I'm back from the hire firm that lends walking aids to clinics and care homes. They want a powered hip assist belt: worn round the waist, it helps each leg swing in walking and on stairs, for people who tire quickly. Their wearers change weekly, and nobody treats hired kit gently.

**Needs**
- 500 a year. Parts, labour and tooling spread over three years must stay below €1,100 a belt.
- 60 N peak and 25 N lasting at each thigh, fore and aft. It follows the leg at 600 degrees/s, from 25 degrees behind to 115 ahead. The thigh can also move 40 degrees outward.
- 1.5 hours of walking per charge, at an average draw of 25 W.
- One size for hips 250 to 310 mm wide, set by hand.
- At most 2.3 kg worn, without charger.
- People sit in it: at most 45 mm thick over the hip joint, and 85 mm deep behind the back, padding included.
- With the power off, the leg can still move it. A switch within reach stops the assistance.
- Surfaces against the body stay below 43 °C, the ISO 13732-1 limit for all-day contact.
- Sweat, light rain, and falls of 1 m on to a hard floor.
- Staff swap the textile belt between hires in ten minutes with one hand tool.

**Fixed by what they own**
- Thigh cuffs: two M4 screws at 21 mm centres, about 110 mm below the hip joint.
- Charging shelves: 25.2 V, 1 A lithium chargers with 3.5 x 1.35 mm barrel plugs.

For whoever takes this on: we have a sewing room, assembly benches, CNC machines, a press shop and a small moulding hall. Regular suppliers do castings, forgings, extrusions, printed parts, gears, heat treatment, plating, painting and circuit boards.

# The design

**From the cuff to the pelvis**

The cuff screws fix the lever. I put them 109 mm from the hip axis, so 60 N asks for 60 × 0.109 = 6.5 N m and 25 N for 2.7 N m. I rate each drive at 6.6 N m peak and 3 N m lasting. The same 60 N, acting some 190 mm below the belt's frame, twists that frame with about 11.6 N m. The structure has to carry that as well.

Where do the motors go? Both could sit behind the back and pull cables. On a pulley of 20 mm radius that means 6.5 / 0.02 = 325 N in each cable, with wear and adjustment that a hire firm won't look after. I put a drive over each hip instead, and leave only battery and controller at the back. Two arms reach round from a lumbar housing, and each carries a drive pod on a hinge.

**A drive under 45 mm**

A long, slim motor with a gearhead in line would use up the 45 mm before it had an output bearing or a case. A flat outer-rotor motor, 47 mm across with a 5 mm stack, leaves room for flat gears beneath it. It gives 0.32 N m peak and 0.145 N m lasting. One planetary stage of 7.5 to 1 would need 6.5 / 7.5 = 0.87 N m even without losses, so there are two stages: 7.5 × 5.33 = 40 to 1. At an estimated 73 % efficiency the motor then gives 6.5 / (40 × 0.73) = 0.22 N m at the peak and 0.10 N m at the 3 N m rating. The 600 degrees/s becomes 4,000 rpm. A strain-wave gear would be flat too, but two of them would eat too much of €1,100.

Both stages share one 78-tooth ring of module 0.5, so one broaching makes the teeth for both. The suns have 12 and 18 teeth, the planets 33 and 30. At the peak each second-stage pin carries 6.6 / 0.012 / 3 = 183 N. Suns and planets are case-hardened 16MnCr5, and the planets run on stock bronze bushes. The output carrier turns in a 30 x 37 x 4 mm bearing, which keeps the strap's side loads off the gears. There is no brake, since the leg must be able to drive the gears backwards.

A spring steel blade, 0.8 mm thick, takes the torque to the cuff. It swings through a slit in the pod and is covered in TPU. A dowel stops it half a degree beyond −30 and +130 degrees. The pod comes to 38.5 mm thick. Its aluminium chassis holds the stator and leads its heat towards the hinge.

**Free sideways, stiff fore and aft**

The pod hangs from a fore-and-aft hinge, so the thigh can move out while the drive still pushes along the stride. The bushes are 31 mm apart and take 60 × 0.178 / 0.031 = about 340 N each. The stainless pin is hollow at the rear, so the harness passes through the hinge itself and has no outside loop to snag.

**Width without tools**

Swapping arms of different lengths would mean stock and mistakes at the hire desk. Each arm slides instead, on a line 32 degrees forward of sideways, because a wider pelvis is also deeper. The 45 mm of travel gives 45 × cos 32° = 38 mm a side, with ten detents 5 mm apart.

Plastic shells can't carry 11.6 N m through a sliding joint, so a steel spine runs through the housing and into both arms. Each wing is ground to 17.6 x 4.5 mm. The worst case is the widest setting with the thigh 40 degrees out. The wing's root then sees 60 × 0.245 = 14.7 N m of bending, or 247 MPa, and 60 × 0.143 × cos 32° = 7.3 N m of twist, or 73 MPa: together about 280 MPa. Beside the block a detent hole and the stop slot leave only 12.5 mm of the wing's height, and there bending alone reaches 12.4 N m / 42 mm³ = about 295 MPa. Aluminium 6061 yields near 275 MPa, so it would stay bent. 42CrMo4 hardened to 34 HRC yields near 900 MPa. Fatigue at those notches, twist included, still has to be worked out. A hard-anodised aluminium block, 60 mm long with 0.1 mm of play, runs on the wing. At full width 49 mm of it is still engaged.

Two milled posts take the load from the spine to a 3 mm plate in the belt, through four spacers. Hook pads on the arms grip the belt at the hips, and a 1 mm polypropylene sheet in the belt spreads their pull.

**Energy and wiring**

A 25.2 V charger means six lithium cells, 22.2 V nominal. At 1.9 Ah they hold 42 Wh. The pack lies between foam on the spine and foam on the main board, inside ribs of the rear shell. The rocker on the housing's top edge opens a solid-state switch in the motor supply, and that is the stop. Each pod has its own driver board, so only two supply wires and a twisted data pair cross the slide and the hinge. A slack loop at the arm's root takes up the slide's travel.

**What 500 a year pays for**

Housings, arm shells and pods are injection moulded in PC-ABS. Printing would save the tooling, but the cost of each shell would return 500 times a year. The 19 moulds are kept simple, with bosses and ribs along the pull, though the front shell needs slides for its port and switch. Spine and arm cores are laser cut and bent, which needs no dies. The belt plate is laser cut too. The other aluminium pieces are milled or turned, as casting dies wouldn't pay at 500 or 1,000 of each a year. One post design serves both sides when turned over. Motors, bearings, bushes, dowels, plungers, connectors, buckle, battery and charger are bought.

**Building and opening it**

The arm cores go on to the spine with their blocks, stop screws and plungers. Then come hinge, arm shells and geared drive, and after them pod shell, driver board and lid. Posts, battery and main board follow, and the main board's plugs go in from the open front before the front shell closes. The rear shell comes next and the belt last. To change the belt, staff pull off the lumbar pad, undo four M3 screws with one key and peel the hip pads loose. A pod lid comes off with three screws. A new battery is a workshop job, because the housing must be opened and the board unscrewed.

**Check against the brief**

- Peak pull, 60 N: missed until each arm has a lock. The drive's 6.6 N m covers the 6.5 needed, but the detent alone doesn't hold the width at that pull, and the setting is to be tested.
- Lasting pull, 25 N: the rating gives 3 / 0.109 = 27.5 N. Whether it lasts in still air is to be tested, as the winding alone loses about 4 W at 3 N m.
- 43 °C: to be tested. The controller turns the assistance down first, so the lasting pull is what gives way. If it drops below 25 N, the pod must shed more heat.
- 600 degrees/s: to be tested on a low battery.
- Stride: not shown. The strap swings 30 degrees behind to 130 ahead, but counted from the pod, which hangs 7.5 degrees forward of the belt's frame. With the frame upright, 30 − 7.5 = 22.5 remain behind. Its slope must be measured on wearers, and the stop moved to suit.
- Outward movement: the hinge gives 90 degrees from hanging, against 40. It sits 70 mm above the hip joint, though, so the cuff will shift on the thigh in a wide step. How far, and whether the cuff allows it, is to be worked out.
- Hip width: met, about 239 to 315 mm inside the padding at the arms. Where the pods' necks lie on the belt it ends at 310 mm, with nothing to spare for tolerances or clothing, though the pods can swing out; that setting needs a fitting trial.
- Thickness over the hip: met, 38.5 mm.
- Depth behind the back: met, 72.5 mm with the padding uncompressed.
- Mass: about 2.0 kg worn by estimate, 2.2 kg with charger; to be weighed. The larger pack adds about 270 × 0.5 / 1.9 = 71 g, and the other additions below must fit within 2.3 kg too.
- Running time: met when new, 42 / 25 = 1.7 hours, but missed with age, as below 89 % of its capacity the pack falls short of 1.5 hours. It must grow to 2.4 Ah, which at 80 % still gives 2.4 × 22.2 × 0.8 / 25 = 1.7 hours. The cells then take 26 × 2.4 / 1.9 = 33 mm of depth instead of 26, and the 72.5 mm behind the back become about 80, within the 85. The spine's wings leave no room to the rear, so board, posts and belt must move toward the wearer. How the arms' hook pads then still meet the belt has to be worked out.
- Moving with the power off: possible by layout, the drag to be tested.
- Stop switch: missed. The rocker cuts the motor supply, but it sits behind the back, so the reach, above all when seated, is to be tested. A wearer thrown off balance can't search for it, so one arm needs a stop button too, with two more wires across the slide. The button's place has to be worked out, and so has a plug for six wires that doesn't fit the battery's socket.
- Cuffs and chargers: met, with two 4.5 mm holes at 21 mm centres, 109 mm from the hip axis, and a 3.5 x 1.35 mm charge socket.
- Belt change in ten minutes: one key is enough; the time is to be tested.
- Falls: missed by estimate, and to be tested. The chassis neck is the weak spot, yielding at an estimated 285 N across the pod. A 1 m fall on to it brings up to 2.0 × 9.81 × 1 = 19.6 J, and 19.6 / 285 = 0.069 m is more than it can give. The neck and the pod's protection must be redesigned to survive that fall within the 45 mm.
- Sweat and rain: to be tested. The strap's slit stays open, so the supplier must coat the circuit boards, all but the contacts in their sockets; that isn't specified yet.
- Cost: not costed. Parts, labour and tooling over 1,500 belts must be added up against the €1,100. The shared ring gear, simple moulds, bent sheet steel and stock parts serve it.

Two more weak spots remain. The peak pull puts 60 × sin 32° = 32 N along the slide, while the detent alone lets go at 19 to 28 N before friction. It relies on friction and the hook pads, which needs a test. A slip in mid-stride could cause a fall, so each arm needs a positive lock, worked by hand. At the narrow settings the detent lies inside the housing, where no hand reaches it, so the lock has to act between the housing's end and the arm. Its form is still to be worked out. And if someone swings an unpowered strap hard against its stop, the rotor's inertia loads the gears: an estimated 28 N m at 300 degrees/s, with the teeth at their limit near 600. Legs may reach that speed, so the stop needs a buffer or the drive a slip clutch.

The model that follows doesn't have the larger pack, the stop button, the arm locks, the boards' coating, the gears' protection at the stop or the stronger neck and pod yet. No belt should go to a wearer until they are in and tested.

design.py (build123d, millimetres) builds the pieces and their assembly, and ends with product, the parts list, where each made piece names the folder of its shop programs. Its other words: bodies: what moves as one, the first standing still; joins: how the copies of a body hold; joints: a tree, each at 0 in the pose drawn; stops: copies that meet at the end of a range; couples: gears, screws, belts and cables; followers: pushed along until they touch; cables: drawn only; order: each copy with the way it comes from, and how far; show: about six seconds of the product at work; stands: false if it is held, hung or bolted down; yearly: how many are made in a year; spec: the ratings, loads, sizes and flows of such a product; drives: what moves each axis; tools: tool points with their payload. Part 1 of 4:

FILE: design.py
import math
from functools import cache
from itertools import accumulate

from build123d import *


# ---------------------------------------------------------------- how it lies
# The belt lies upside down: +z points to the wearer's feet, +y to the buckle, and +x is the wearer's left.
FRAME = Location((0, 1, 55), (-8, 0, 0))  # middle of the housing's back
SLIDE_ANGLE = 32
SLIDE_TRAVEL, DETENT_PITCH = 45, 5  # 266 to 342 between the arms
SLIDE_OUT = {"left": 20, "right": 0}
HAND = {"left": 1, "right": -1}
SIDES = list(HAND)
HINGE_AT, HINGE_TILT = (144, 140, 9.5), 7.5  # middle of the knuckle with the arm pushed in
HINGE_RANGE = 184
POD_REACH, POD_AHEAD = 69.5, 3  # from the knuckle to the hip axis
HIP_ANGLE = {"left": 74, "right": 82}
HIP_RANGE = (-30, 130)
WALL, ARM_WALL, COVER_WALL, COVER_GAP, DRAFT = 1.8, 1.6, 1.3, 0.1, 1.5
UNDER = COVER_WALL + COVER_GAP  # a black shell lies so far under its silver cover
LINING = UNDER + ARM_WALL

# ---------------------------------------------------------------- sculpted skins
# A track lists (place, value, half length of the blend at that corner).
SLOPE = math.tan(math.radians(SLIDE_ANGLE))
HOUSING_REACH = 132
HOUSING = {
    "out": [(0, 1, 0), (54, 1, 24), (140, 1 + 86 * SLOPE, 0)],
    "seam": [(0, 34, 0), (66, 34, 28), (140, 34 + 74 * SLOPE, 0)],
    "in": [(0, 55, 0), (78, 55, 16), (140, 55 + 62 * SLOPE, 0)],
    "top": [(0, -36, 0), (50, -36, 20), (92, -31.5, 8), (140, -31.5, 0)],
    "bottom": [(0, 39, 0), (48, 39, 13), (89, 22.5, 11), (140, 22.5, 0)],
}
HOUSINGS = {"in": HOUSING, "out": {**HOUSING, "bottom": [(x, z + UNDER, blend) for x, z, blend in HOUSING["bottom"]]}}
HOUSING_FULL = {"out": (2.5, 3.1), "in": (6, 7)}  # how square each half is, top and bottom
COVER_EDGE = [(0, 30, 0), (46, 30, 14), (100, 9, 12), (135, 7, 0)]  # lower edge of the silver rear cover
COLLAR_END, COLLAR_LONG, COLLAR_ROUND, END_WALL = 125, 7, 2, 2  # along the slide
END_BEVEL = 2  # the collar and the front shell's end narrow by so much; toward the belt by half of it
ARM = {
    "out": [(-120, 8.2 - 51.5 / SLOPE, 0), (-68.5, 8.2, 11), (-25, 14, 16), (40, 11, 0)],
    "seam": [(-120, -4.5 - 59 / SLOPE, 0), (-61, -4.5, 9), (-5, 0, 15), (40, 0.5, 0)],
    "in": [(-120, -13 - 63.2 / SLOPE, 0), (-56.8, -13, 8), (-15, -10.5, 15), (40, -10.5, 0)],
    "top": [(-120, -34.5, 0), (-54, -34.5, 10), (5, -26, 15), (40, -21, 0)],
    "bottom": [(-120, 6.5, 0), (-37, 6.5, 9), (-21, 13.5, 6), (10, 9.5, 6), (40, 6, 0)],
}
ARMS = {"in": ARM, "out": {**ARM, "bottom": [(y, z + UNDER * (y < 0), blend) for y, z, blend in ARM["bottom"]]}}
ARM_FULL = {"out": (2.7, 2.7), "in": (3.2, 3)}
ARM_START, ARM_DOME, ARM_TIP, ARM_TIP_AT = -122, 8, 29, (1, -6)


def along(track, place):
    """A track's value: straight runs, blended at the corners."""
    slopes = [(b[1] - a[1]) / (b[0] - a[0]) for a, b in zip(track, track[1:])]
    value = track[0][1] + slopes[0] * (place - track[0][0])
    for (corner, _, blend), before, after in zip(track[1:], slopes, slopes[1:]):
        past = place - corner
        value += (after - before) * (past if past > blend else max(past + blend, 0) ** 2 / (4 * blend))
    return value


def row(tracks, place, inset):
    """The section at one place, drawn in by inset."""
    def moved(name, by):
        slope = (along(tracks[name], place + 2) - along(tracks[name], place - 2)) / 4
        return along(tracks[name], place) + by * math.hypot(1, slope)
    inward = inset * math.copysign(1, tracks["in"][0][1] - tracks["out"][0][1])
    return {"out": moved("out", inward), "seam": moved("seam", 0), "in": moved("in", -inward), "top": moved("top", inset), "bottom": moved("bottom", -inset)}


def half_section(point, size, half, full, past):
    """One half of a section, leaning in from the seam by the draft; it runs on past the seam if asked."""
    depth, middle = size[half] - size["seam"], (size["top"] + size["bottom"]) / 2
    seam, poles = size["seam"] - past * math.copysign(1, depth), []
    for rim, power in zip((size["top"], size["bottom"]), full):
        waist = 2 ** (-1 / power)
        near = 1.4 * waist - 0.69
        corner = (6 * waist - 1 - near) / 4
        lean = min(math.tan(math.radians(DRAFT)) * abs(depth / (rim - middle)), 0.1)
        quarter = [(size["seam"] + u * depth, middle + (rim - middle) * v * (1 - lean * u)) for u, v in ((near, 1), (corner, corner), (1, near))]
        poles.append([(seam, rim), *quarter])
    poles = [point(*p) for p in (*poles[0], (size[half], middle), *poles[1][::-1])]
    return Wire([Edge.make_bspline(poles, [0] * 4 + [1, 2, 3, 4, 5] + [6] * 4, 3), Edge.make_line(poles[-1], poles[0])])


@cache
def housing_skin(half, inset=0, past=0, reach=HOUSING_REACH):
    """The rear ("out") or front ("in") half of the lumbar housing as a solid."""
    places = [reach * k / 22 for k in range(-22, 23)]
    return Solid.make_loft([half_section(lambda y, z: Vector(x, y, z), row(HOUSINGS[half], abs(x), inset), half, HOUSING_FULL[half], past) for x in places])


def arm_rows(tracks, inset, start):
    """Sections of the arm at even steps along its skin, closed by a dome at the tip."""
    fine = [(y, row(tracks, y, inset)) for y in (start + (ARM_DOME - start) * k / 400 for k in range(400))]
    for k in range(161):
        turn = math.radians(k / 2)
        y = ARM_DOME + (ARM_TIP - inset - ARM_DOME) * math.sin(turn)
        fine.append((y, {name: (tip := ARM_TIP_AT[name in ("top", "bottom")]) + (value - tip) * math.cos(turn) for name, value in row(tracks, y, inset).items()}))
    run = [0, *accumulate(math.hypot(b[0] - a[0], b[1]["seam"] - a[1]["seam"], b[1]["top"] - a[1]["top"]) for a, b in zip(fine, fine[1:]))]
    return [fine[min(range(len(run)), key=lambda i: abs(run[i] - run[-1] * k / 40))] for k in range(41)]


@cache
def arm_skin(half, inset=0, past=0, start=ARM_START):
    """The outer or inner half of the left arm as a solid, about the middle of its knuckle."""
    return Solid.make_loft([half_section(lambda x, z: Vector(x, y, z), size, half, ARM_FULL[half], past) for y, size in arm_rows(ARMS[half], inset, start)])


# ---------------------------------------------------------------- pod outline, about the hip axis; +x is away from the hinge
POD_R, POD_WALL, POD_EDGE = 27.8, 1.5, 4.5
POD_FACE = {1: 19, -1: 19.5}  # of the shell and of the lid, from the hinge's axis
MOTOR_WALL = 2  # the shell's face, which lies on the hip; it is 1.6 clear of the rotor
POD_NECK = ((-56.5, 18.5), (-54, -23.5))  # front and rear corner
POD_BROW, POD_WAIST = 88, 236  # where the head's circle ends, in degrees
SLIT = (-14.1, -10.1)  # the strap swings between these heights
RING_D, RING_LINE, RING_THICK = 41, 4.3, 0.25


def polar(radius, angle):
    return radius * math.cos(math.radians(angle)), radius * math.sin(math.radians(angle))


@cache
def pod_outline(inset=0):
    with BuildSketch() as outline:
        with BuildLine():
            head = ThreePointArc(polar(POD_R, POD_WAIST), (POD_R, 0), polar(POD_R, POD_BROW))
            TangentArc(head @ 1, POD_NECK[0], tangent=head % 1)
            TangentArc(head @ 0, POD_NECK[1], tangent=-(head % 0))
            Line(*POD_NECK)
        make_face()
        fillet(outline.vertices().sort_by(Axis.X)[:2], POD_EDGE + 1)
        if inset:
            offset(amount=-inset)
    return outline.sketch


@cache
def pod_skin(way, inset=0, past=0, face=0):
    """The deep (way 1) or the shallow half of the pod as a solid, drafted from the seam; face: the inset of its flat face, if that differs."""
    rim = SLIT[0]
    with BuildPart() as skin:
        with BuildSketch(Plane.XY.offset(rim - way * past)):
            add(pod_outline(inset))
        extrude(amount=abs(way * (POD_FACE[way] - (face or inset)) - rim) + past, dir=(0, 0, way), taper=0.7)
        fillet(skin.edges().group_by(Axis.Z)[-1 if way > 0 else 0], POD_EDGE - inset)
    return skin.part


def slide_plane(place, across=0, z=0):
    """In the frame: x runs out along the left slide, y toward the wearer."""
    return Location((0, 0, 0), (0, 0, SLIDE_ANGLE)) * Location((place, across, z))


def arm_place(side):
    x, y = polar(SLIDE_OUT[side], SLIDE_ANGLE)
    return FRAME * Location((HAND[side] * (HINGE_AT[0] + x), HINGE_AT[1] + y, HINGE_AT[2]))


def hinge_place(side):
    return arm_place(side) * Rot(-HINGE_TILT, 0, 0)


def pod_place(side):
    return hinge_place(side) * Location((HAND[side] * POD_REACH, POD_AHEAD, 0))


def drive_place(side):
    """On the hip axis, x away from the hinge on either side."""
    return pod_place(side) * Rot(0, 0, 90 - 90 * HAND[side])


def knuckle_place(side):
    return hinge_place(side) * Rot(0, 0, 90 - 90 * HAND[side])


def rod(d, start, end, draft=0):
    """A round solid from start to end that narrows by the draft."""
    run = Vector(end) - Vector(start)
    plane = Plane(origin=start, z_dir=run)
    if draft:
        return Solid.make_cone(d / 2, d / 2 - run.length * math.tan(math.radians(draft)), run.length, plane)
    return Solid.make_cylinder(d / 2, run.length, plane)


def slab(x, y, z):
    """A block between three pairs of limits."""
    return Solid.make_box(x[1] - x[0], y[1] - y[0], z[1] - z[0], Plane((x[0], y[0], z[0])))


def turned(profile):
    """A solid of revolution about z from (radius, height) corners."""
    return Solid.revolve(Face(Wire.make_polygon([(r, 0, z) for r, z in profile])), 360, Axis.Z)


def prism(plane, outline, amount, draft=0):
    """An outline drawn on a plane and pulled out along its normal."""
    face = Face(Wire.make_polygon([plane.from_local_coords(p) for p in outline]))
    return Solid.extrude_taper(face if face.normal_at().dot(plane.z_dir) > 0 else -face, plane.z_dir * amount, draft) if draft else Solid.extrude(face, plane.z_dir * amount)


def both_hands(shape):
    return [shape, shape.mirror(Plane.YZ)]


def other_hand(piece, about=Plane.YZ):
    with BuildPart() as mirrored:
        add(piece)
        mirror(about=about, mode=Mode.REPLACE)
    return mirrored.part


def past_slide(place):
    """All that lies further out along the left slide."""
    return slide_plane(place) * slab((0, 150), (-150, 150), (-80, 80))


# ---------------------------------------------------------------- lumbar housing, about the middle of its back
SLIDE_Z = -4.5  # middle of the arms' stems
STEM = {"out": -20, "seam": -6.9, "in": 1.2, "top": -25, "bottom": 16}  # across the slide
STEM_PLAY = 1.2  # at the peak load a stem moves 0.7, and 0.15 more by the slide's play
# The drives' torque goes through metal only: arm core, slide block, spine, posts, spacers, belt plate. The shells carry none of it.
SPINE_THICK, SPINE_Y, SPINE_BEND, WING_HIGH, WING_END, WING_AT = 5, 6.5, 10, 18, 160, -14.6
RAIL_START, RAIL_THICK, RAIL_HIGH = 65, 4.5, 17.6  # from here on each wing is ground on its four faces, after hardening
SPINE_ROOT, SPINE_ROOT_HIGH, SPINE_ROOT_BLEND, SPINE_SCREWS = (46, 61), 31, 4.5, [(55, way * 10.5) for way in (1, -1)]
STOP_AT, STOP_D, STOP_SLOT, DETENT_AT, DETENT_Z, DETENT_D = 110, 3, 3.6, 104, 5.5, 2.1
POST_X, POST_FOOT, POST_FACE, POST_HIGH, POST_SCREW_Z = (47, 55), (45.5, 57.5), 49.5, 44, 18.5
POST_LEDGE, POST_WAY, POST_WAY_Z = (40, 35), 6, POST_SCREW_Z / 2  # the corner under the board's ledge; the harness's notch
RIM_SCREWS, RIM_SCREW_SEAT, RIM_INSERT = [(hand * 62, z) for hand in (1, -1) for z in (-26.5, 23)], 38, 36
SHELL_SCREWS, SHELL_SCREW_SEAT = [(hand * sum(POST_X) / 2, SLIDE_Z) for hand in (1, -1)], 51.5
WELL_D, WELL_BORE, BOSS_D, M3_CLEAR, M3_HEAD, M3_INSERT, INSERT_LONG = 9.2, 6.6, 7.4, 3.4, 6.8, 4, 4
POST_FLOAT = 0.5  # the holes over the posts are so much wider, for the scatter of the spine's bends
BOARD_Y, BOARD_THICK, BOARD_HALF, BOARD_TOP, BOARD_BOTTOM, BOARD_NOTCH = 42, 1.6, 46.5, -29, 33, (10, -14)
BOARD_SCREWS = [(hand * 43, SLIDE_Z + way * POST_SCREW_Z) for hand in (1, -1) for way in (1, -1)]
BOARD_PEGS, BOARD_PEG_D, BOARD_PEG_GAP = [(hand * 16, 4.5) for hand in (1, -1)], 2, 0.3  # they back the board against the pack in a fall
BELT_BACK, BELT_BOSS_END, SPACER_D = 56.5, 52.5, 6
BELT_SCREWS = [(x, z + way * POST_SCREW_Z) for x, z in SHELL_SCREWS for way in (1, -1)]
SUPPLY_WIRE, CAN_PAIR, PHASE_WIRE, SENSOR_WIRE, HARNESS_PINCH, HARNESS_Z = 1.3, 1.5, 1.1, 0.6, 0.2, -6  # the last: its lane between the screws on an arm's core
BATTERY, BATTERY_AT, BATTERY_CORNER = (78, 26, 49.5), (0, 25.5, 8.25), 4  # its stack of six pouch cells
BATTERY_HEAD = (22.5, 13, 11)  # the hard case of its protection board, on the stack: depth, height and the radius of its back
PACK_BACK, STACK_TOP = (BATTERY_AT[k] - BATTERY[k] / 2 for k in (1, 2))
HEAD_FACE, PACK_TOP, PACK_BOTTOM = PACK_BACK + BATTERY_HEAD[0], STACK_TOP - BATTERY_HEAD[1], STACK_TOP + BATTERY[2]
BATTERY_LEAD_Z = -21  # where its two wires leave that case
BATTERY_PAD_END, BATTERY_PAD_HIGH, BATTERY_PAD_THICK = 44, 24, 1  # its end along the slide
BATTERY_GUARD, BATTERY_GUARD_CORNER = (72, 45, 4), 3  # soft foam on the board's bare back: it presses the pack by 0.5, and takes the 2.4 that the cells swell
CRADLE_X, CRADLE_Z, CRADLE_PLAY = 24, (20, 25), 0.3
COVER_PEGS, PEG_D = [(hand * 44, 18) for hand in (1, -1)], 3
SWITCH_AT, SWITCH_CUT, SWITCH_WELL = (0, 40.5, -35), (13.5, 8.5), (17, 12.5)
SHIELD_X, SHIELD_Z, SHIELD_WEB, SHIELD_GAP = (-3, 8), -17.5, 6.5, 0.5  # the wall between the switch's tabs and the cells
PORT_HALF, PORT_Y, PORT_FLOOR = 28, (40.3, 52), 35.4
PORT_SQUEEZE, PORT_PLUG_WALL, NAIL_NOTCH, NAIL_LIP = 0.1, 0.8, (1.5, 7), (2.5, 1)  # the lip's reach and the room under it
ANCHOR_AT, ANCHOR_HOLE, ANCHOR_STALK, ANCHOR_BARB, ANCHOR_LIFT = (-23, 46), 2.2, 1.8, 3, 4  # the cover lifts so far and swings aside on it
CHARGE_AT, CHARGE_HOLE, USB_AT, USB_HOLE = (-11, 46.4), 7, (11, 45.2), (13, 8)  # it passes a Type-C plug's body of 12.35 x 6.5
WALL_PILOT = 1.8  # for 2.2 thread-forming screws


def stem_section(half, place, grow=0):
    """The arm's stem across the slide."""
    size = {**STEM, "out": STEM["out"] - grow, "in": STEM["in"] + grow, "top": STEM["top"] - grow, "bottom": STEM["bottom"] + grow}
    return Face(half_section(lambda across, z: Vector(place, across, z), size, half, ARM_FULL[half], 1))


def stem_way(half, start, end, grow=STEM_PLAY):
    return slide_plane(0) * Solid.extrude(stem_section(half, start, grow), (end - start, 0, 0))


def port_well(grow=0, long=12):
    with BuildPart() as well:
        with BuildSketch(Plane.XY.offset(PORT_FLOOR - grow)):
            with Locations((0, PORT_Y[0] + 15 - grow / 2)):
                RectangleRounded(2 * (PORT_HALF + grow), 30 + grow, 2 + grow)
        extrude(amount=long, taper=-2)
    return well.part


def drafted_floor(shape, z, y, draft):
    """What lies above a floor that drops toward the wearer."""
    return shape & Location((0, y + 6, z), (-draft, 0, 0)) * slab((-50, 50), (-50, 50), (0, 30))


def port_openings(grow=0):
    with BuildSketch() as openings:
        with Locations(CHARGE_AT):
            Circle(CHARGE_HOLE / 2 + grow)
        with Locations(USB_AT):
            RectangleRounded(USB_HOLE[0] + 2 * grow, USB_HOLE[1] + 2 * grow, 1 + grow)
    return openings.sketch


def port_holes(low=32):
    with BuildPart() as holes:
        with BuildSketch(Plane.XY.offset(low)):
            add(port_openings())
            with Locations(ANCHOR_AT):
                Circle(ANCHOR_HOLE / 2)
        extrude(amount=PORT_FLOOR - low)
    return holes.part


def switch_well(grow=0, long=6):
    x, y, z = SWITCH_AT
    half = SWITCH_WELL[0] / 2 + grow
    return prism(Plane((0, 0, z + grow), z_dir=(0, 0, -1), x_dir=(1, 0, 0)), [(-half, -30), (half, -30), (half, -y - SWITCH_WELL[1] / 2 - grow), (-half, -y - SWITCH_WELL[1] / 2 - grow)], long, -2)


def switch_hole():
    x, y, z = SWITCH_AT
    return slab((-SWITCH_CUT[0] / 2, SWITCH_CUT[0] / 2), (y - SWITCH_CUT[1] / 2, y + SWITCH_CUT[1] / 2), (z - 1, z + WALL + 0.5))


# x, z, the head's seat, the well's foot and its hole
WELLS = [(x, z, RIM_SCREW_SEAT, RIM_INSERT, M3_CLEAR) for x, z in RIM_SCREWS] + [(x, z, SHELL_SCREW_SEAT, POST_FACE, M3_CLEAR + POST_FLOAT) for x, z in SHELL_SCREWS]


def well_bores(grow=0):
    return [rod(WELL_BORE + 2 * grow, (x, seat - grow, z), (x, 62, z), -0.6) for x, z, seat, *_ in WELLS]


def belt_bores(grow=0):
    return [rod(SPACER_D + 0.3 + POST_FLOAT + 2 * grow, (x, POST_FACE, z), (x, 62, z), -0.6) for x, z in BELT_SCREWS]


def switch_shield():
    """A shelf under the switch's tabs with a web between them; its end stops the pack's hard case in a fall."""
    (first, last), middle = SHIELD_X, sum(SHIELD_X) / 2
    outline = [(first, -0.5), (last, -0.5), (last, 0.5), (middle + 0.5, 0.5), (middle + 0.5, SHIELD_WEB), (middle - 0.5, SHIELD_WEB), (middle - 0.5, 0.5), (first, 0.5)]
    return prism(Plane((0, HEAD_FACE + SHIELD_GAP, SHIELD_Z), x_dir=(1, 0, 0), z_dir=(0, 1, 0)), outline, 22, -0.6)


def across_slide(name):
    """Where a track of the housing lies, across the slide."""
    return (slide_plane(0).inverse() * Pos(HOUSING_REACH, along(HOUSING[name], HOUSING_REACH))).position.Y


def end_bevels(inset=0):
    """What the bevels take off the ends of the front half, drawn in by inset."""
    def section(place):
        drop = END_BEVEL * (place - COLLAR_END + COLLAR_LONG) / COLLAR_LONG
        size = {"in": across_slide("in") - inset - drop / 2, "seam": across_slide("seam"), "top": HOUSING["top"][-1][1] + inset + drop, "bottom": HOUSING["bottom"][-1][1] - inset - drop}
        return half_section(lambda y, z: Vector(place, y, z), size, "in", HOUSING_FULL["in"], 3)
    start = COLLAR_END - COLLAR_LONG - 2
    return both_hands(past_slide(start).cut(slide_plane(0) * Solid.make_loft([section(start - 1), section(COLLAR_END + 2)])))


@cache
def make_front_shell():
    with BuildPart() as room:
        add(housing_skin("in", WALL, 2))
        add(end_bevels(WALL), mode=Mode.SUBTRACT)
        add(both_hands(past_slide(COLLAR_END - END_WALL)), mode=Mode.SUBTRACT)
        add([drafted_floor(port_well(WALL + 0.2), PORT_FLOOR - WALL, PORT_Y[0], 1), switch_well(1.6), switch_shield()], mode=Mode.SUBTRACT)
        add([rod(WELL_D, (x, foot, z), (x, 62, z), -0.6) for x, z, _, foot, _ in WELLS], mode=Mode.SUBTRACT)
        add([rod(BOARD_PEG_D, (x, BOARD_Y + BOARD_THICK + BOARD_PEG_GAP, z), (x, 60, z), -0.6) for x, z in BOARD_PEGS], mode=Mode.SUBTRACT)
        add([rod(WELL_D, (x, BELT_BOSS_END, z), (x, 60, z), -1) for x, z in BELT_SCREWS], mode=Mode.SUBTRACT)
    with BuildPart() as shell:
        add(housing_skin("in"))
        add(end_bevels(), mode=Mode.SUBTRACT)
        add(both_hands(past_slide(COLLAR_END)), mode=Mode.SUBTRACT)
        fillet([edge for edge in shell.edges() if abs(edge.center().X) > 100 and edge.length > 60], COLLAR_ROUND)
        add([rod(WELL_D, (x, RIM_INSERT, z), (x, 45, z), -0.6) for x, z in RIM_SCREWS])
        add([rod(WELL_D + 1, (x, 52, z), (x, BELT_BACK, z), 3) for x, z in BELT_SCREWS])
        add(room.part, mode=Mode.SUBTRACT)
        add(both_hands(stem_way("in", COLLAR_END - 5, COLLAR_END + 2)), mode=Mode.SUBTRACT)
        add([port_well(), switch_well()], mode=Mode.SUBTRACT)
        add([port_holes(), switch_hole()], mode=Mode.SUBTRACT)
        add(well_bores() + belt_bores(), mode=Mode.SUBTRACT)
        add([rod(d, (x, seat + 1, z), (x, foot - 1, z), -0.5) for x, z, seat, foot, d in WELLS], mode=Mode.SUBTRACT)
    return shell.part


def peg_holes(grow=0):
    return [rod(PEG_D + 0.2 + 2 * grow, (x, 10, z), (x, -2, z), -1) for x, z in COVER_PEGS]


@cache
def make_rear_shell():
    with BuildPart() as inside:
        for x, z in RIM_SCREWS:
            add(rod(BOSS_D, (x, RIM_INSERT, z), (x, 0, z), -0.6))
            add([rod(M3_INSERT, (x, RIM_INSERT - INSERT_LONG, z), (x, RIM_INSERT, z)), rod(M3_CLEAR + 0.2, (x, RIM_INSERT, z), (x, -1, z), 0.5)], mode=Mode.SUBTRACT)
        for z in CRADLE_Z:  # cradle ribs at the battery's ends
            near = BATTERY[0] / 2 + CRADLE_PLAY + 0.2
            add(both_hands(prism(Plane((0, 22, z), x_dir=(1, 0, 0), z_dir=(0, -1, 0)), [(near, -0.5), (near + 10, -0.5), (near + 10, 0.5), (near, 0.5)], 20, -0.6)))
        for x in (-CRADLE_X, CRADLE_X):  # cradle ribs above and below the battery
            for way, end in ((1, PACK_BOTTOM), (-1, PACK_TOP)):
                near = end + way * CRADLE_PLAY
                add(prism(Plane((x, 30, 0), x_dir=(1, 0, 0), z_dir=(0, -1, 0)), [(-0.5, near + way * 0.2), (0.5, near + way * 0.2), (0.5, way * 45), (-0.5, way * 45)], 28, -0.6))
    with BuildPart() as room:
        add(housing_skin("out", LINING, 2, HOUSING_REACH + 2))
        add(inside.part, mode=Mode.SUBTRACT)
    with BuildPart() as shell:
        add(housing_skin("out", UNDER))
        add(room.part, mode=Mode.SUBTRACT)
        add(both_hands(past_slide(COLLAR_END - COLLAR_LONG)), mode=Mode.SUBTRACT)
        add(peg_holes(), mode=Mode.SUBTRACT)
    return shell.part


@cache
def make_rear_cover():
    with BuildPart() as room:
        add(housing_skin("out", COVER_WALL, 2, HOUSING_REACH + 2))
        add([rod(PEG_D - 0.2, (x, 8, z), (x, -2, z), -1) for x, z in COVER_PEGS], mode=Mode.SUBTRACT)
    with BuildPart() as cover:
        add(housing_skin("out"))
        add(room.part, mode=Mode.SUBTRACT)
        add(both_hands(past_slide(COLLAR_END - COLLAR_LONG - COVER_GAP)), mode=Mode.SUBTRACT)
        with BuildSketch(Plane.XZ.offset(5)):
            with BuildLine():
                edge = Spline([(x, along(COVER_EDGE, abs(x))) for x in range(-135, 136, 9)])
                Polyline(edge @ 1, (135, 60), (-135, 60), edge @ 0)
            make_face()
        extrude(amount=90, dir=(0, 1, 0), mode=Mode.SUBTRACT)
    return cover.part


SPIGOT_LONG, SPIGOT_WALL = 4, 1.2


def collar_section(z, inset, past=0, bottom=0):
    """The housing's rear half across the slide; x runs toward the wearer and z out along the slide."""
    size = {"out": across_slide("out") + inset, "seam": across_slide("seam"), "top": HOUSING["top"][-1][1] + inset, "bottom": HOUSING["bottom"][-1][1] + bottom - inset}
    return half_section(lambda x, y: Vector(x, y, z), size, "out", HOUSING_FULL["out"], past)


def collar_room(grow=0):
    inset = LINING + SPIGOT_WALL - grow
    return Solid.make_loft([collar_section(-SPIGOT_LONG - 1, inset + 0.05, 2, UNDER), collar_section(COLLAR_LONG - END_WALL + grow, inset + 0.6, 1.4, UNDER)])


def collar_way(grow=0):
    size = {**STEM, "out": STEM["out"] - STEM_PLAY - grow, "top": STEM["top"] - STEM_PLAY - grow, "bottom": STEM["bottom"] + UNDER + STEM_PLAY + grow}
    return Solid.extrude(Face(half_section(lambda x, y: Vector(x, y, 0), size, "out", ARM_FULL["out"], 3)), (0, 0, 12))


@cache
def make_left_collar():
    with BuildPart() as collar:
        add(Solid.make_loft([collar_section(0, 0, -0.05), collar_section(COLLAR_LONG, END_BEVEL, -0.15)]))
        fillet(collar.edges().group_by(Axis.Z)[-1].sort_by(SortBy.LENGTH)[-1], COLLAR_ROUND)
        add(Solid.make_loft([collar_section(0, LINING + 0.25, -0.4, UNDER), collar_section(-SPIGOT_LONG, LINING + 0.3, -0.5, UNDER)]))
        add([collar_room(), collar_way()], mode=Mode.SUBTRACT)
    return collar.part


def make_right_collar():
    return other_hand(make_left_collar())


def collar_place(side):
    x, y = polar(COLLAR_END - COLLAR_LONG, SLIDE_ANGLE)
    out = Vector(HAND[side] * x, y, 0)
    return FRAME * Plane(origin=out, z_dir=out, x_dir=Vector(0, 0, 1).cross(out)).location


def nail_room():
    """Under the lip at the cover's free end."""
    y = USB_AT[1]
    return slab((PORT_HALF - NAIL_NOTCH[0] - NAIL_LIP[0], PORT_HALF + 1), (y - NAIL_NOTCH[1] / 2, y + NAIL_NOTCH[1] / 2), (PORT_FLOOR - 1, PORT_FLOOR + NAIL_LIP[1]))


@cache
def make_port_cover():
    barb = PORT_FLOOR - WALL - ANCHOR_LIFT
    with BuildPart() as plugs:
        with BuildSketch(Plane.XY.offset(PORT_FLOOR)):
            add(port_openings(PORT_SQUEEZE))
        extrude(amount=-WALL)
        chamfer(plugs.edges().group_by(Axis.Z)[0], 0.4)
        with BuildSketch(Plane.XY.offset(PORT_FLOOR)):
            add(port_openings(PORT_SQUEEZE - PORT_PLUG_WALL))
        extrude(amount=-WALL, mode=Mode.SUBTRACT)
    with BuildPart() as cover:
        with BuildSketch(Plane.XY.offset(PORT_FLOOR)):
            with Locations((0, sum(PORT_Y) / 2 + 0.1)):
                RectangleRounded(2 * PORT_HALF - 0.3, PORT_Y[1] - PORT_Y[0] - 0.1, 2)
            with Locations((PORT_HALF, USB_AT[1])):
                RectangleRounded(2 * NAIL_NOTCH[0] + 0.3, NAIL_NOTCH[1] - 1, 1, mode=Mode.SUBTRACT)
        extrude(amount=6, taper=1)
        add(housing_skin("in"), mode=Mode.INTERSECT)
        add(nail_room(), mode=Mode.SUBTRACT)
        add(plugs.part)
        add(Pos(ANCHOR_AT) * turned([(0, PORT_FLOOR), (ANCHOR_STALK / 2, PORT_FLOOR), (ANCHOR_STALK / 2, barb), (ANCHOR_BARB / 2, barb), (ANCHOR_BARB / 2, barb - 0.4), (ANCHOR_STALK / 3, barb - 2), (0, barb - 2)]))
    return cover.part


def strip_plan(corners, thick, bend):
    """A bent strip seen on edge, from the corners of its middle line."""
    with BuildSketch() as plan:
        with BuildLine():
            FilletPolyline(*corners, radius=bend + thick / 2)
        trace(line_width=thick)
    return plan.sketch


def on_slide(place, across):
    return tuple(slide_plane(place, across).position)[:2]


WING_MIDDLE = WING_AT + SPINE_THICK / 2
SPINE_CORNER = (SPINE_Y + SPINE_THICK / 2 - WING_MIDDLE * math.cos(math.radians(SLIDE_ANGLE))) / math.sin(math.radians(SLIDE_ANGLE))  # along the slide
DETENTS = [DETENT_AT + k * DETENT_PITCH for k in range(SLIDE_TRAVEL // DETENT_PITCH + 1)]
WING_FACE, RAIL_FACE = WING_AT + SPINE_THICK, WING_MIDDLE + RAIL_THICK / 2


@cache
def wing_outline():
    """One wing of the spine as it is cut: x along the slide."""
    with BuildSketch() as wing:
        low, high = WING_HIGH / 2, SPINE_ROOT_HIGH / 2
        half = [(20, low), (SPINE_ROOT[0], low), (SPINE_ROOT[0] + 3, high), (SPINE_ROOT[1] - 1, high), (SPINE_ROOT[1], low), (WING_END - 3, low), (WING_END, low - 1)]
        Polygon(*[(x, -y) for x, y in half], *half[::-1], align=None)
        fillet([v for v in wing.vertices() if v.X > 30 and v.X != SPINE_ROOT[1]], 1.5)
        fillet([v for v in wing.vertices() if v.X == SPINE_ROOT[1]], SPINE_ROOT_BLEND)
        with Locations((STOP_AT + SLIDE_TRAVEL / 2, 0)):
            SlotOverall(SLIDE_TRAVEL + STOP_D, STOP_SLOT, mode=Mode.SUBTRACT)
        with Locations(SPINE_SCREWS):
            Circle(M3_CLEAR / 2, mode=Mode.SUBTRACT)
        with Locations([(place, DETENT_Z) for place in DETENTS]):
            Circle(DETENT_D / 2, mode=Mode.SUBTRACT)
    return wing.sketch


def spine_line(reach, inward=0):
    """The corners of the spine's middle line in plan, or of a line so far toward the wearer."""
    corner, end = (on_slide(place, WING_MIDDLE + inward) for place in (SPINE_CORNER + inward * math.tan(math.radians(SLIDE_ANGLE / 2)), reach))
    return [(-end[0], end[1]), (-corner[0], corner[1]), corner, end]


def on_wing_back(place, z):
    """Its z looks away from the wearer."""
    return slide_plane(place, WING_AT, SLIDE_Z + z) * Rot(90, 0, 0)


def countersink(top, way, head, clear):
    """Room for a countersunk screw whose head lies at top and looks the given way."""
    return turned([(0, top + 0.5 * way), (head / 2, top + 0.5 * way), (head / 2, top), (clear / 2, top - way * (head - clear) / 2), (clear / 2, top - 4 * way), (0, top - 4 * way)])


@cache
def make_spine():
    with BuildPart() as wing:
        with BuildSketch(Plane(slide_plane(0, WING_AT, SLIDE_Z) * Rot(90, 0, 0))):
            add(wing_outline())
            with Locations((SPINE_ROOT[0] - 1, 0)):
                Rectangle(60, 60, align=(Align.MAX, Align.CENTER), mode=Mode.SUBTRACT)
        extrude(amount=-SPINE_THICK)
        add([on_wing_back(*place) * countersink(0, 1, M3_HEAD, M3_CLEAR) for place in SPINE_SCREWS], mode=Mode.SUBTRACT)
        with BuildSketch(Plane(slide_plane(RAIL_START, WING_MIDDLE, SLIDE_Z) * Plane.YZ.location)):
            Rectangle(SPINE_THICK + 2, WING_HIGH + 2)
            Rectangle(RAIL_THICK, RAIL_HIGH, mode=Mode.SUBTRACT)
        extrude(amount=WING_END, mode=Mode.SUBTRACT)
    with BuildPart() as spine:
        with BuildSketch(Plane.XY.offset(SLIDE_Z)):
            add(strip_plan(spine_line(SPINE_ROOT[0] - 1), SPINE_THICK, SPINE_BEND))
        extrude(amount=WING_HIGH / 2, both=True)
        add(both_hands(wing.part))
    return spine.part


POST_TAP = {"wing": 7, "face": 9, "ledge": 6}  # depths; the drill goes 1.5 further


def post_outline():
    wing_y = lambda x: x * SLOPE + WING_FACE / math.cos(math.radians(SLIDE_ANGLE))
    return [*[(x, wing_y(x)) for x in POST_FOOT], (POST_X[1], POST_FACE), (POST_LEDGE[0], POST_FACE), POST_LEDGE]


def post_holes():
    """Each M3 thread's mouth, direction and depth."""
    return ([(Vector(*on_slide(place, WING_FACE), z), Vector(polar(1, SLIDE_ANGLE + 90)), POST_TAP["wing"]) for place, z in SPINE_SCREWS]
            + [(Vector(sum(POST_X) / 2, POST_FACE, k * POST_SCREW_Z), Vector(0, -1, 0), POST_TAP["face"]) for k in (-1, 0, 1)]
            + [(Vector(x, BOARD_Y, z - SLIDE_Z), Vector(0, -1, 0), POST_TAP["ledge"]) for x, z in BOARD_SCREWS if x > 0])


@cache
def make_spine_post():
    """It ties a wing to the belt plate and carries the main board; turned over, it serves the other side."""
    with BuildPart() as post:
        with BuildSketch():
            Polygon(*post_outline(), align=None)
        extrude(amount=POST_HIGH / 2, both=True)
        add(slab((0, POST_X[0]), (BOARD_Y, POST_FACE), (-POST_HIGH, POST_HIGH)), mode=Mode.SUBTRACT)
        add([slab((0, POST_FOOT[1]), (BOARD_Y, POST_FACE), (z - POST_WAY / 2, z + POST_WAY / 2)) for z in (POST_WAY_Z, -POST_WAY_Z)], mode=Mode.SUBTRACT)
        add([rod(d, mouth, mouth + into * (deep + more)) for mouth, into, deep in post_holes() for d, more in ((3, 0), (2.5, 1.5))], mode=Mode.SUBTRACT)
    return post.part


def make_battery():
    """119 cm3; it is built where it lies in the frame."""
    with BuildPart() as head:
        add(slab((-BATTERY[0] / 2, BATTERY[0] / 2), (PACK_BACK, HEAD_FACE), (PACK_TOP, STACK_TOP + 2 * BATTERY_CORNER)))
        fillet(head.edges().filter_by(Axis.X).group_by(Axis.Z)[0].sort_by(Axis.Y)[0], BATTERY_HEAD[2])
        fillet([edge for edge in head.edges() if abs(edge.center().X) > 1 and edge.center().Z < STACK_TOP + BATTERY_CORNER or edge.center().Y > HEAD_FACE - 0.01 and edge.center().Z < STACK_TOP], BATTERY_CORNER)
    with BuildPart() as pack:
        with Locations(BATTERY_AT):
            Box(*BATTERY)
        fillet(pack.edges(), BATTERY_CORNER)
        add(head.part)
    return pack.part


def pad(wide, high, thick, corner):
    with BuildPart() as piece:
        with BuildSketch():
            RectangleRounded(wide, high, corner)
        extrude(amount=thick)
    return piece.part


def make_battery_pad():
    """Foam tape on the spine and round its bends, which keeps the cells off the steel."""
    with BuildPart() as tape:
        with BuildSketch(Plane.XY.offset(SLIDE_Z)):
            add(strip_plan(spine_line(BATTERY_PAD_END, (SPINE_THICK + BATTERY_PAD_THICK) / 2), BATTERY_PAD_THICK, SPINE_BEND - BATTERY_PAD_THICK))
        extrude(amount=BATTERY_PAD_HIGH / 2, both=True)
    return tape.part


def make_battery_guard():
    return pad(*BATTERY_GUARD, BATTERY_GUARD_CORNER)


def make_main_board():
    """Its y runs against the frame's z."""
    with BuildPart() as board:
        with BuildSketch():
            half = [(BOARD_NOTCH[0], -BOARD_NOTCH[1]), (BOARD_NOTCH[0], -BOARD_TOP), (BOARD_HALF, -BOARD_TOP), (BOARD_HALF, -BOARD_BOTTOM)]
            Polygon(*[(-x, y) for x, y in half], *half[::-1], align=None)
        extrude(amount=BOARD_THICK)
        fillet(board.edges().filter_by(Axis.Z), 1.5)
        with Locations([(x, -z, BOARD_THICK) for x, z in BOARD_SCREWS]):
            Hole((M3_CLEAR + POST_FLOAT) / 2)
    return board.part


# ---------------------------------------------------------------- side arm, about the middle of its knuckle
ARM_FRAME = Location(HINGE_AT).inverse()  # the frame as the pushed-in left arm sees it
TILT = Rot(-HINGE_TILT, 0, 0)
ARM_END = 77  # along the slide, inside the housing
NOTCH_HALF, NOTCH_FLOOR, ARM_COVER_EDGE = 13.4, -11.5, -8
BLOCK_LONG, BLOCK_HIGH, BLOCK_THICK, BLOCK_EDGE, BLOCK_SLOPE, BLOCK_PLAY = 60, 28, 6.2, 5.2, 30, 0.05
CORE_THICK, CORE_HIGH, CORE_X, CORE_BEND, CORE_AT, CORE_START = 3, 28, -0.5, 6, RAIL_FACE + BLOCK_PLAY, 66
BLOCK_SCREWS, M25_CLEAR, M25_HEAD = [(place, way * 11.2) for place in (71, 121) for way in (1, -1)], 2.7, 5.6
ARM_SCREWS, ARM_SCREW_SEAT, ARM_BOSS, ARM_POST, ARM_POST_BORE = [(-49, -21), (-49, -7), (-3, -20.6)], -2, 5, 7, 4.6
PLUNGER_ROOM = (12, 0)  # radius and floor of the dimple over the plunger's tail
ARM_PEGS = [(-32, -15), (6, -16)]
YOKE_BAR, YOKE_KNEE, YOKE_BLEND, YOKE_STEP, FORK_FILLET = (-15.5, -10.9), (-6, -17.4), 10, 12.5, 1
LUGS, LUG_HALF, LUG_ROUND, LUG_BORES = ((-20, -14), (14.6, 18.6)), (7, 5.5), (6, 5), (10, 8)  # rear and front
TAIL_END, TAIL, TAIL_TAPER, TAIL_SCREWS, TAIL_PINS, TAIL_PIN_D = -42, (-22, -5.5), 2, [(-24.5, -17.5), (-37.5, -11)], [(-24, -9.5), (-38, -18)], 3
PIN_D, PIN_PLAY, PIN_LONG = (8, 6), 0.03, 38.5  # the rear and the front journal
BUSH_FLANGE, HINGE_END_PLAY = 1, 0.1
PIN_SHOULDER = LUGS[1][0] - LUGS[0][0] - BUSH_FLANGE - HINGE_END_PLAY  # it carries the wave washer, and takes forward thrust past it to the front bush's flange
PIN_BORE, PIN_WINDOW, PIN_WINDOW_FLOOR = 6.4, (13.5, 23.5), 1  # the harness's small plugs pass through both
KNUCKLE_R, KNUCKLE_HALF, KNUCKLE_END, KNUCKLE_FOOT, KNUCKLE_TOP, KNUCKLE_BORE = 10.4, 13, 12.6, YOKE_BAR[1], 6.3, PIN_D[0] - 2 * PIN_PLAY
TONGUE, TONGUE_END, WIRE_WAY, WIRE_POCKET, WIRE_FLOOR, SMALL_PIN_D = (-7, 1.5), 24, 6.6, 13, -4.5, 2
TONGUE_SCREWS, TONGUE_PINS = ([(20.5, way * y) for way in (1, -1)] for y in (6.5, 10.6))
PLATE_SCREWS, PLATE_SEAT, PLATE_BORE, PLATE_EDGE = [(x, y) for x in (-4.8, 8.6) for y in (-9.4, 9.4)], 8.1, 4.6, 0.6
HIP_PAD, HIP_PAD_AT, HIP_PAD_TURN, PAD_CORNER = (30, 38, 3), (-11.6, -36, -13), 3.4, 6  # solid rubber, which passes the tape's shear on to the arm
HOOK_TAPE = (29, 37, 1)  # the hip presses the belt's loop panel on it: its 10 cm2 hold 250 N, and the peak load asks for 120 to 200


def notch():
    return TILT * slab((-30, 30), (-NOTCH_HALF, NOTCH_HALF), (NOTCH_FLOOR, 30))


def behind_arm(place=ARM_END):
    return ARM_FRAME * slide_plane(place) * slab((-120, 0), (-150, 150), (-70, 70))


def arm_post_bores(grow=0):
    return [rod(ARM_POST_BORE + 2 * grow, (ARM_SCREW_SEAT + grow, y, z), (-22, y, z), -1) for y, z in ARM_SCREWS]


def arm_peg_holes(grow=0):
    return [rod(2.4 + 2 * grow, (7, y, z), (16, y, z), -1) for y, z in ARM_PEGS]


def boss_foot(y):
    """Where a post and its boss end: on the core, or on each other."""
    return (CORE_X, CORE_X + CORE_THICK) if y < LUGS[0][0] else (CORE_X, CORE_X)


def pinch_rib():
    """Between the two rear posts: it presses the harness on the core, so that no pull reaches the hinge."""
    (y, top), (_, bottom) = ARM_SCREWS[:2]
    edge = Plane((CORE_X - SUPPLY_WIRE + HARNESS_PINCH, y, 0), x_dir=(0, 0, 1), z_dir=(-1, 0, 0))
    return prism(edge, [(top, -0.5), (bottom, -0.5), (bottom, 0.5), (top, 0.5)], 16, -0.6)


@cache
def make_left_arm_inner():
    with BuildPart() as room:
        add(arm_skin("in", ARM_WALL, 2, ARM_START - 2))
        add([rod(ARM_POST, (boss_foot(y)[0], y, z), (-22, y, z), -1) for y, z in ARM_SCREWS] + [pinch_rib()], mode=Mode.SUBTRACT)
    with BuildPart() as shell:
        add(arm_skin("in"))
        add([rod(ARM_POST, (boss_foot(y)[0], y, z), (-6, y, z), -1) for y, z in ARM_SCREWS if y < LUGS[0][0]])
        add(room.part, mode=Mode.SUBTRACT)
        add([notch(), behind_arm()], mode=Mode.SUBTRACT)
        add(Pos(stem_point(DETENT_AT, PLUNGER_ROOM[1] - PLUNGER_ROOM[0], DETENT_Z)) * Solid.make_sphere(PLUNGER_ROOM[0]), mode=Mode.SUBTRACT)
        add(arm_post_bores(), mode=Mode.SUBTRACT)
        add([rod(2.5, (ARM_SCREW_SEAT - 1, y, z), (3, y, z)) for y, z in ARM_SCREWS], mode=Mode.SUBTRACT)
    return shell.part


@cache
def make_left_arm_outer():
    with BuildPart() as room:
        add(arm_skin("out", LINING, 2, ARM_START - 2))
        add([rod(ARM_BOSS, (boss_foot(y)[1], y, z), (18, y, z), -1) for y, z in ARM_SCREWS], mode=Mode.SUBTRACT)
    with BuildPart() as shell:
        add(arm_skin("out", UNDER))
        add([rod(ARM_BOSS, (boss_foot(y)[1], y, z), (4, y, z), -1) for y, z in ARM_SCREWS if y > LUGS[0][0]])
        add(room.part, mode=Mode.SUBTRACT)
        add([notch(), behind_arm(), TILT * slab((-30, 30), (NOTCH_HALF - 1, 40), (-40, 40))], mode=Mode.SUBTRACT)
        add([rod(WALL_PILOT, (-1, y, z), (8.1, y, z), 0.5) for y, z in ARM_SCREWS] + arm_peg_holes(), mode=Mode.SUBTRACT)
    return shell.part


@cache
def make_left_arm_cover():
    with BuildPart() as room:
        add(arm_skin("out", COVER_WALL, 2, ARM_START - 2))
        add([rod(2.1, (9, y, z), (18, y, z), -1) for y, z in ARM_PEGS], mode=Mode.SUBTRACT)
    with BuildPart() as cover:
        add(arm_skin("out"))
        add(room.part, mode=Mode.SUBTRACT)
        add([notch(), behind_arm()], mode=Mode.SUBTRACT)
        add(prism(Plane.YZ.offset(-120), [(-130, ARM_COVER_EDGE), (-24, ARM_COVER_EDGE), (-9, ARM_COVER_EDGE - 2.5), (-9, 30), (-130, 30)], 150), mode=Mode.SUBTRACT)
    return cover.part


def make_right_arm_inner():
    return other_hand(make_left_arm_inner())

def make_right_arm_outer():
    return other_hand(make_left_arm_outer())


def make_right_arm_cover():
    return other_hand(make_left_arm_cover())


CORE_MIDDLE = CORE_AT + CORE_THICK / 2
CORE_CORNER = (HINGE_AT[0] + CORE_X + CORE_THICK / 2 + CORE_MIDDLE * math.sin(math.radians(SLIDE_ANGLE))) / math.cos(math.radians(SLIDE_ANGLE))  # along the slide
CORE_Z = SLIDE_Z - HINGE_AT[2]


def tilted(y, z):
    return tuple((TILT * Pos(0, y, z)).position)[1:]


def stem_point(place, across, z=0):
    return (ARM_FRAME * slide_plane(place, across, SLIDE_Z + z)).position


def core_end():
    """The core's outline (y, z) ahead of the elbow."""
    top, bottom = CORE_Z - CORE_HIGH / 2, CORE_Z + CORE_HIGH / 2
    return [(-45, top), tilted(LUGS[0][0] - 0.1, TAIL[0]), tilted(LUGS[0][0] - 0.1, TAIL[1]), (-45, bottom)]


@cache
def make_left_arm_core():
    start, corner = stem_point(CORE_START, CORE_MIDDLE), stem_point(CORE_CORNER, CORE_MIDDLE)
    with BuildPart() as core:
        with BuildSketch(Plane.XY.offset(CORE_Z)):
            add(strip_plan([(start.X, start.Y), (corner.X, corner.Y), (corner.X, core_end()[0][0])], CORE_THICK, CORE_BEND))
        extrude(amount=CORE_HIGH / 2, both=True)
        add(prism(Plane.YZ.offset(CORE_X), core_end(), CORE_THICK))
        add([rod(d, (-5, y, z), (5, y, z)) for d, holes in ((2.5, ARM_SCREWS[:2]), (M3_CLEAR, [tilted(*p) for p in TAIL_SCREWS]), (TAIL_PIN_D, [tilted(*p) for p in TAIL_PINS])) for y, z in holes], mode=Mode.SUBTRACT)
        add([rod(d, stem_point(place, 0, z), stem_point(place, -12, z)) for d, holes in ((STOP_D, [(STOP_AT, 0)]), (4, [(DETENT_AT, DETENT_Z)]), (M25_CLEAR, BLOCK_SCREWS)) for place, z in holes], mode=Mode.SUBTRACT)
    return core.part


def make_right_arm_core():
    return other_hand(make_left_arm_core())


BLOCK_HOLES = [(place - CORE_START - BLOCK_LONG / 2, z) for place, z in BLOCK_SCREWS]
CHANNEL = (RAIL_HIGH + 2 * BLOCK_PLAY, RAIL_THICK + 2 * BLOCK_PLAY)  # greased


def make_slide_block():
    """Its face z = 0 lies on the core."""
    with BuildPart() as block:
        Box(BLOCK_LONG, BLOCK_HIGH, BLOCK_THICK, align=(Align.CENTER, Align.CENTER, Align.MAX))
        chamfer(block.edges().filter_by(Axis.X).group_by(Axis.Z)[0], BLOCK_EDGE, angle=BLOCK_SLOPE, reference=block.faces().sort_by(Axis.Z)[0])
        Box(BLOCK_LONG, *CHANNEL, align=(Align.CENTER, Align.CENTER, Align.MAX), mode=Mode.SUBTRACT)
        with Locations(BLOCK_HOLES):
            Hole(2.5 / 2)
    return block.part


def stem_place(side, place, across, z=0):
    """On the stem of either arm, z toward the wearer and x out along the slide."""
    at, ahead, out = ((arm_place(side) * Pos(HAND[side] * p.X, p.Y, p.Z)).position for p in (stem_point(place, across, z), stem_point(place, across + 1, z), stem_point(place + 1, across, z)))
    return Plane(origin=at, x_dir=out - at, z_dir=ahead - at).location


def yoke_outline():
    (rear, rear_in), (front_in, front) = LUGS
    return [(TAIL_END, TAIL[0]), (rear_in, TAIL[0]), YOKE_KNEE, (front - 4, YOKE_BAR[0]), (front, YOKE_BAR[1]), (front, LUG_HALF[1]), (front_in, LUG_HALF[1]), (front_in, YOKE_BAR[1]),
            (rear_in, YOKE_BAR[1]), (rear_in, LUG_HALF[0]), (rear, LUG_HALF[0]), (rear, TAIL[1]), (TAIL_END, TAIL[1] - TAIL_TAPER)]


@cache
def yoke_profile(fork=FORK_FILLET):
    with BuildSketch() as profile:
        corners = yoke_outline()
        Polygon(*corners, align=None)
        for radius, which in ((2.2, (0, 11, 12)), (YOKE_BLEND, (2,)), (fork, (7, 8))):
            if radius:
                fillet([v for v in profile.vertices() if min(math.dist((v.X, v.Y), corners[k]) for k in which) < 0.01], radius)
    return profile.sketch


@cache
def make_left_yoke():
    with BuildPart() as yoke:
        with BuildSketch(Plane.YZ):
            add(yoke_profile())
        extrude(amount=LUG_HALF[0], both=True)
        add(both_hands(slab((LUG_HALF[1], 10), (YOKE_STEP, 30), (-30, 10))), mode=Mode.SUBTRACT)
        for top, radius in zip(LUG_HALF, LUG_ROUND):
            fillet(yoke.edges().filter_by(Axis.Y).filter_by_position(Axis.Z, top - 0.01, top + 0.01), radius)
        add(slab((-10, CORE_X + CORE_THICK), (TAIL_END - 1, LUGS[0][0]), (-30, 10)), mode=Mode.SUBTRACT)
        add([rod(d, (0, start, 0), (0, end, 0)) for d, (start, end) in zip(LUG_BORES, LUGS)], mode=Mode.SUBTRACT)
        add([rod(d, (0, y, z), (10, y, z)) for d, holes in ((3, TAIL_SCREWS), (TAIL_PIN_D, TAIL_PINS)) for y, z in holes], mode=Mode.SUBTRACT)
    return yoke.part


def make_right_yoke():
    return other_hand(make_left_yoke())


def pin_profile():
    (rear, front), bore, deep = ((d - PIN_PLAY) / 2 for d in PIN_D), PIN_BORE / 2, PIN_WINDOW[1]
    return [(0, PIN_LONG), (front - 0.4, PIN_LONG), (front, PIN_LONG - 0.4), (front, PIN_SHOULDER), (rear - 0.4, PIN_SHOULDER), (rear, PIN_SHOULDER - 0.4), (rear, 0),
            (bore + 0.3, 0), (bore, 0.3), (bore, deep), (0, deep + bore / math.tan(math.radians(70)))]


def make_hinge_pin():
    """Pressed through the knuckle, which a forked anvil backs, until its shoulder leaves the end play; the harness leaves its bore by the window."""
    with BuildPart() as pin:
        add(turned(pin_profile()))
        add(slab((PIN_WINDOW_FLOOR, 5), (-5, 5), PIN_WINDOW), mode=Mode.SUBTRACT)
    return pin.part


@cache
def knuckle_profile():
    with BuildSketch() as profile:
        with BuildLine():
            lip = (-math.sqrt(KNUCKLE_R ** 2 - KNUCKLE_TOP ** 2), KNUCKLE_TOP)
            ThreePointArc(lip, (-KNUCKLE_R, 0), (0, -KNUCKLE_R))
            Polyline((0, -KNUCKLE_R), (3, KNUCKLE_FOOT), (KNUCKLE_END, KNUCKLE_FOOT), (KNUCKLE_END, TONGUE[0]), (TONGUE_END, TONGUE[0]), (TONGUE_END, TONGUE[1]), (KNUCKLE_END, TONGUE[1]), (KNUCKLE_END, KNUCKLE_TOP), lip)
        make_face()
        fillet([v for v in profile.vertices() if abs(v.X - KNUCKLE_END) < 0.01 and TONGUE[0] - 0.1 < v.Y < TONGUE[1] + 0.1], 2.2)
    return profile.sketch


PLATE_TAP, PLATE_DRILL = 3.8, 4.45  # depths


@cache
def make_knuckle():
    with BuildPart() as knuckle:
        with BuildSketch(Plane.XZ):
            add(knuckle_profile())
            Circle(KNUCKLE_BORE / 2, mode=Mode.SUBTRACT)
        extrude(amount=KNUCKLE_HALF, both=True)
        chamfer([e for e in knuckle.edges().filter_by(GeomType.CIRCLE) if abs(e.radius - KNUCKLE_BORE / 2) < 0.01], 0.3)
        with BuildSketch(Plane.XY.offset(WIRE_FLOOR)):
            Circle(WIRE_POCKET / 2)
            Rectangle(2 * TONGUE_END, WIRE_WAY, align=(Align.MIN, Align.CENTER))
        extrude(amount=20, mode=Mode.SUBTRACT)
        add([rod(d, (x, y, KNUCKLE_TOP), (x, y, KNUCKLE_TOP - deep)) for x, y in PLATE_SCREWS for d, deep in ((2, PLATE_TAP), (1.6, PLATE_DRILL))], mode=Mode.SUBTRACT)
        add([rod(d, (x, y, 5), (x, y, -9)) for d, holes in ((3, TONGUE_SCREWS), (SMALL_PIN_D, TONGUE_PINS)) for x, y in holes], mode=Mode.SUBTRACT)
    return knuckle.part


@cache
def plate_outline():
    with BuildSketch() as outline:
        start = -math.sqrt(KNUCKLE_R ** 2 - KNUCKLE_TOP ** 2) + 0.4
        with Locations(((start + KNUCKLE_END) / 2, 0)):
            RectangleRounded(KNUCKLE_END - start, 2 * KNUCKLE_HALF, 2)
    return outline.sketch


@cache
def make_hinge_plate():
    with BuildPart() as plate:
        with BuildSketch(Plane.XY.offset(KNUCKLE_TOP)):
            add(plate_outline())
        extrude(amount=KNUCKLE_R - KNUCKLE_TOP)
        chamfer(plate.edges().group_by(Axis.Z)[-1], PLATE_EDGE)
        with BuildSketch(Plane.XZ):
            Circle(KNUCKLE_R)
            Rectangle(20, KNUCKLE_R, align=(Align.MIN, Align.MIN))
        extrude(amount=20, both=True, mode=Mode.INTERSECT)
        sunk = turned([(0, 0), (1.1, 0), (1.1, PLATE_SEAT - 1.15), (PLATE_BORE / 2, PLATE_SEAT + 0.05), (PLATE_BORE / 2, 12), (0, 12)])
        add([Pos(x, y) * sunk for x, y in PLATE_SCREWS], mode=Mode.SUBTRACT)
    return plate.part


def make_hip_pad():
    return pad(*HIP_PAD, PAD_CORNER)


def make_hook_tape():
    return pad(*HOOK_TAPE, PAD_CORNER)


# ---------------------------------------------------------------- hip drive, about the hip axis
MODULE, SUN_TEETH, RING_TEETH, BACKLASH = 0.5, {"First": 12, "Second": 18}, 78, 0.04
PROFILE_SHIFT = 0.3  # in modules: outward on the suns, inward on the planets and the ring
PLANET_TEETH = {stage: (RING_TEETH - sun) // 2 for stage, sun in SUN_TEETH.items()}
STAGE = {stage: 1 + RING_TEETH / sun for stage, sun in SUN_TEETH.items()}
RATIO = STAGE["First"] * STAGE["Second"]  # 40 to 1
CARRIER_RATIO = {"First": STAGE["Second"], "Second": 1}  # turns of each carrier for one of the strap
PLANET_SPIN = {stage: -RING_TEETH / planet for stage, planet in PLANET_TEETH.items()}
ORBIT = {stage: MODULE * (sun + PLANET_TEETH[stage]) / 2 for stage, sun in SUN_TEETH.items()}
PLANET_ANGLES, DOWEL_D = (0, 120, 240), 3
PLANET_PIN_D, PLANET_PIN_SEAT = 2.97, 2.93  # a bush closes to 3 H7 in its seat, and runs on its pin with 0.03 to 0.04
OUTPUT_PIN_SEAT = 2.95  # H7: a light press, which leaves the output bearing's journal round, close outside these pins
FLOOR, NECK_UNDER, CASE_R, PILOT_D, PILOT_HIGH, CASE_SCREW_R = (3.5, 5.3), TONGUE[1], 25.5, 49, 1.2, 22.3
GEAR_SCREWS, GEAR_PINS = ([polar(CASE_SCREW_R, angle) for angle in angles] for angles in ((45, 135, 225, 315), (0, 180)))
HIP_STOP_ANGLE, HIP_STOP_Z, HIP_STOP_PAST = 270, -12.8, 0.5  # the blade meets this dowel just past each end of the controller's range
HIP_STOP, HIP_STOP_SEAT = polar(CASE_SCREW_R, HIP_STOP_ANGLE), 2.97
TUBE_D, TUBE_TOP, STATOR_SEAT_D, STATOR = 12, 11.6, 15, (7.3, 12.3)
ROTOR_BEARING, ROTOR_FLANGE, FLANGE_RECESS = (4, 8, 3), (9.2, 0.6), 9.6  # MF84ZZ
STATOR_D, ROTOR_D, ROTOR_BORE, BELL = 41, 47, 45, (14.3, 15.4)
SHAFT_D, SHAFT_HEAD, SHAFT_TAIL, MAGNET, MAGNET_D = 4, 3.5, 2, (-14.6, -12.6), 6
KNURL_PITCH = 0.5  # the shaft's head, drawn at its blank's size, has a straight knurl (DIN 82 RAA) that cuts into the bell
# The closed gear case holds 1 g of lithium grease. Each planet's bush stands proud of its teeth and takes its end thrust; the stack has 0.4 of end play.
FIRST_SUN, FIRST_PLANET, FIRST_CARRIER, CARRIER_D = (0.55, 3.1), (0.5, 3.1), (-1.8, 0.2), 30
SECOND_SUN, SECOND_PLANET, RING_GEAR = (-5.7, 0.2), (-5.7, -2.1), (-6.2, 3.5)
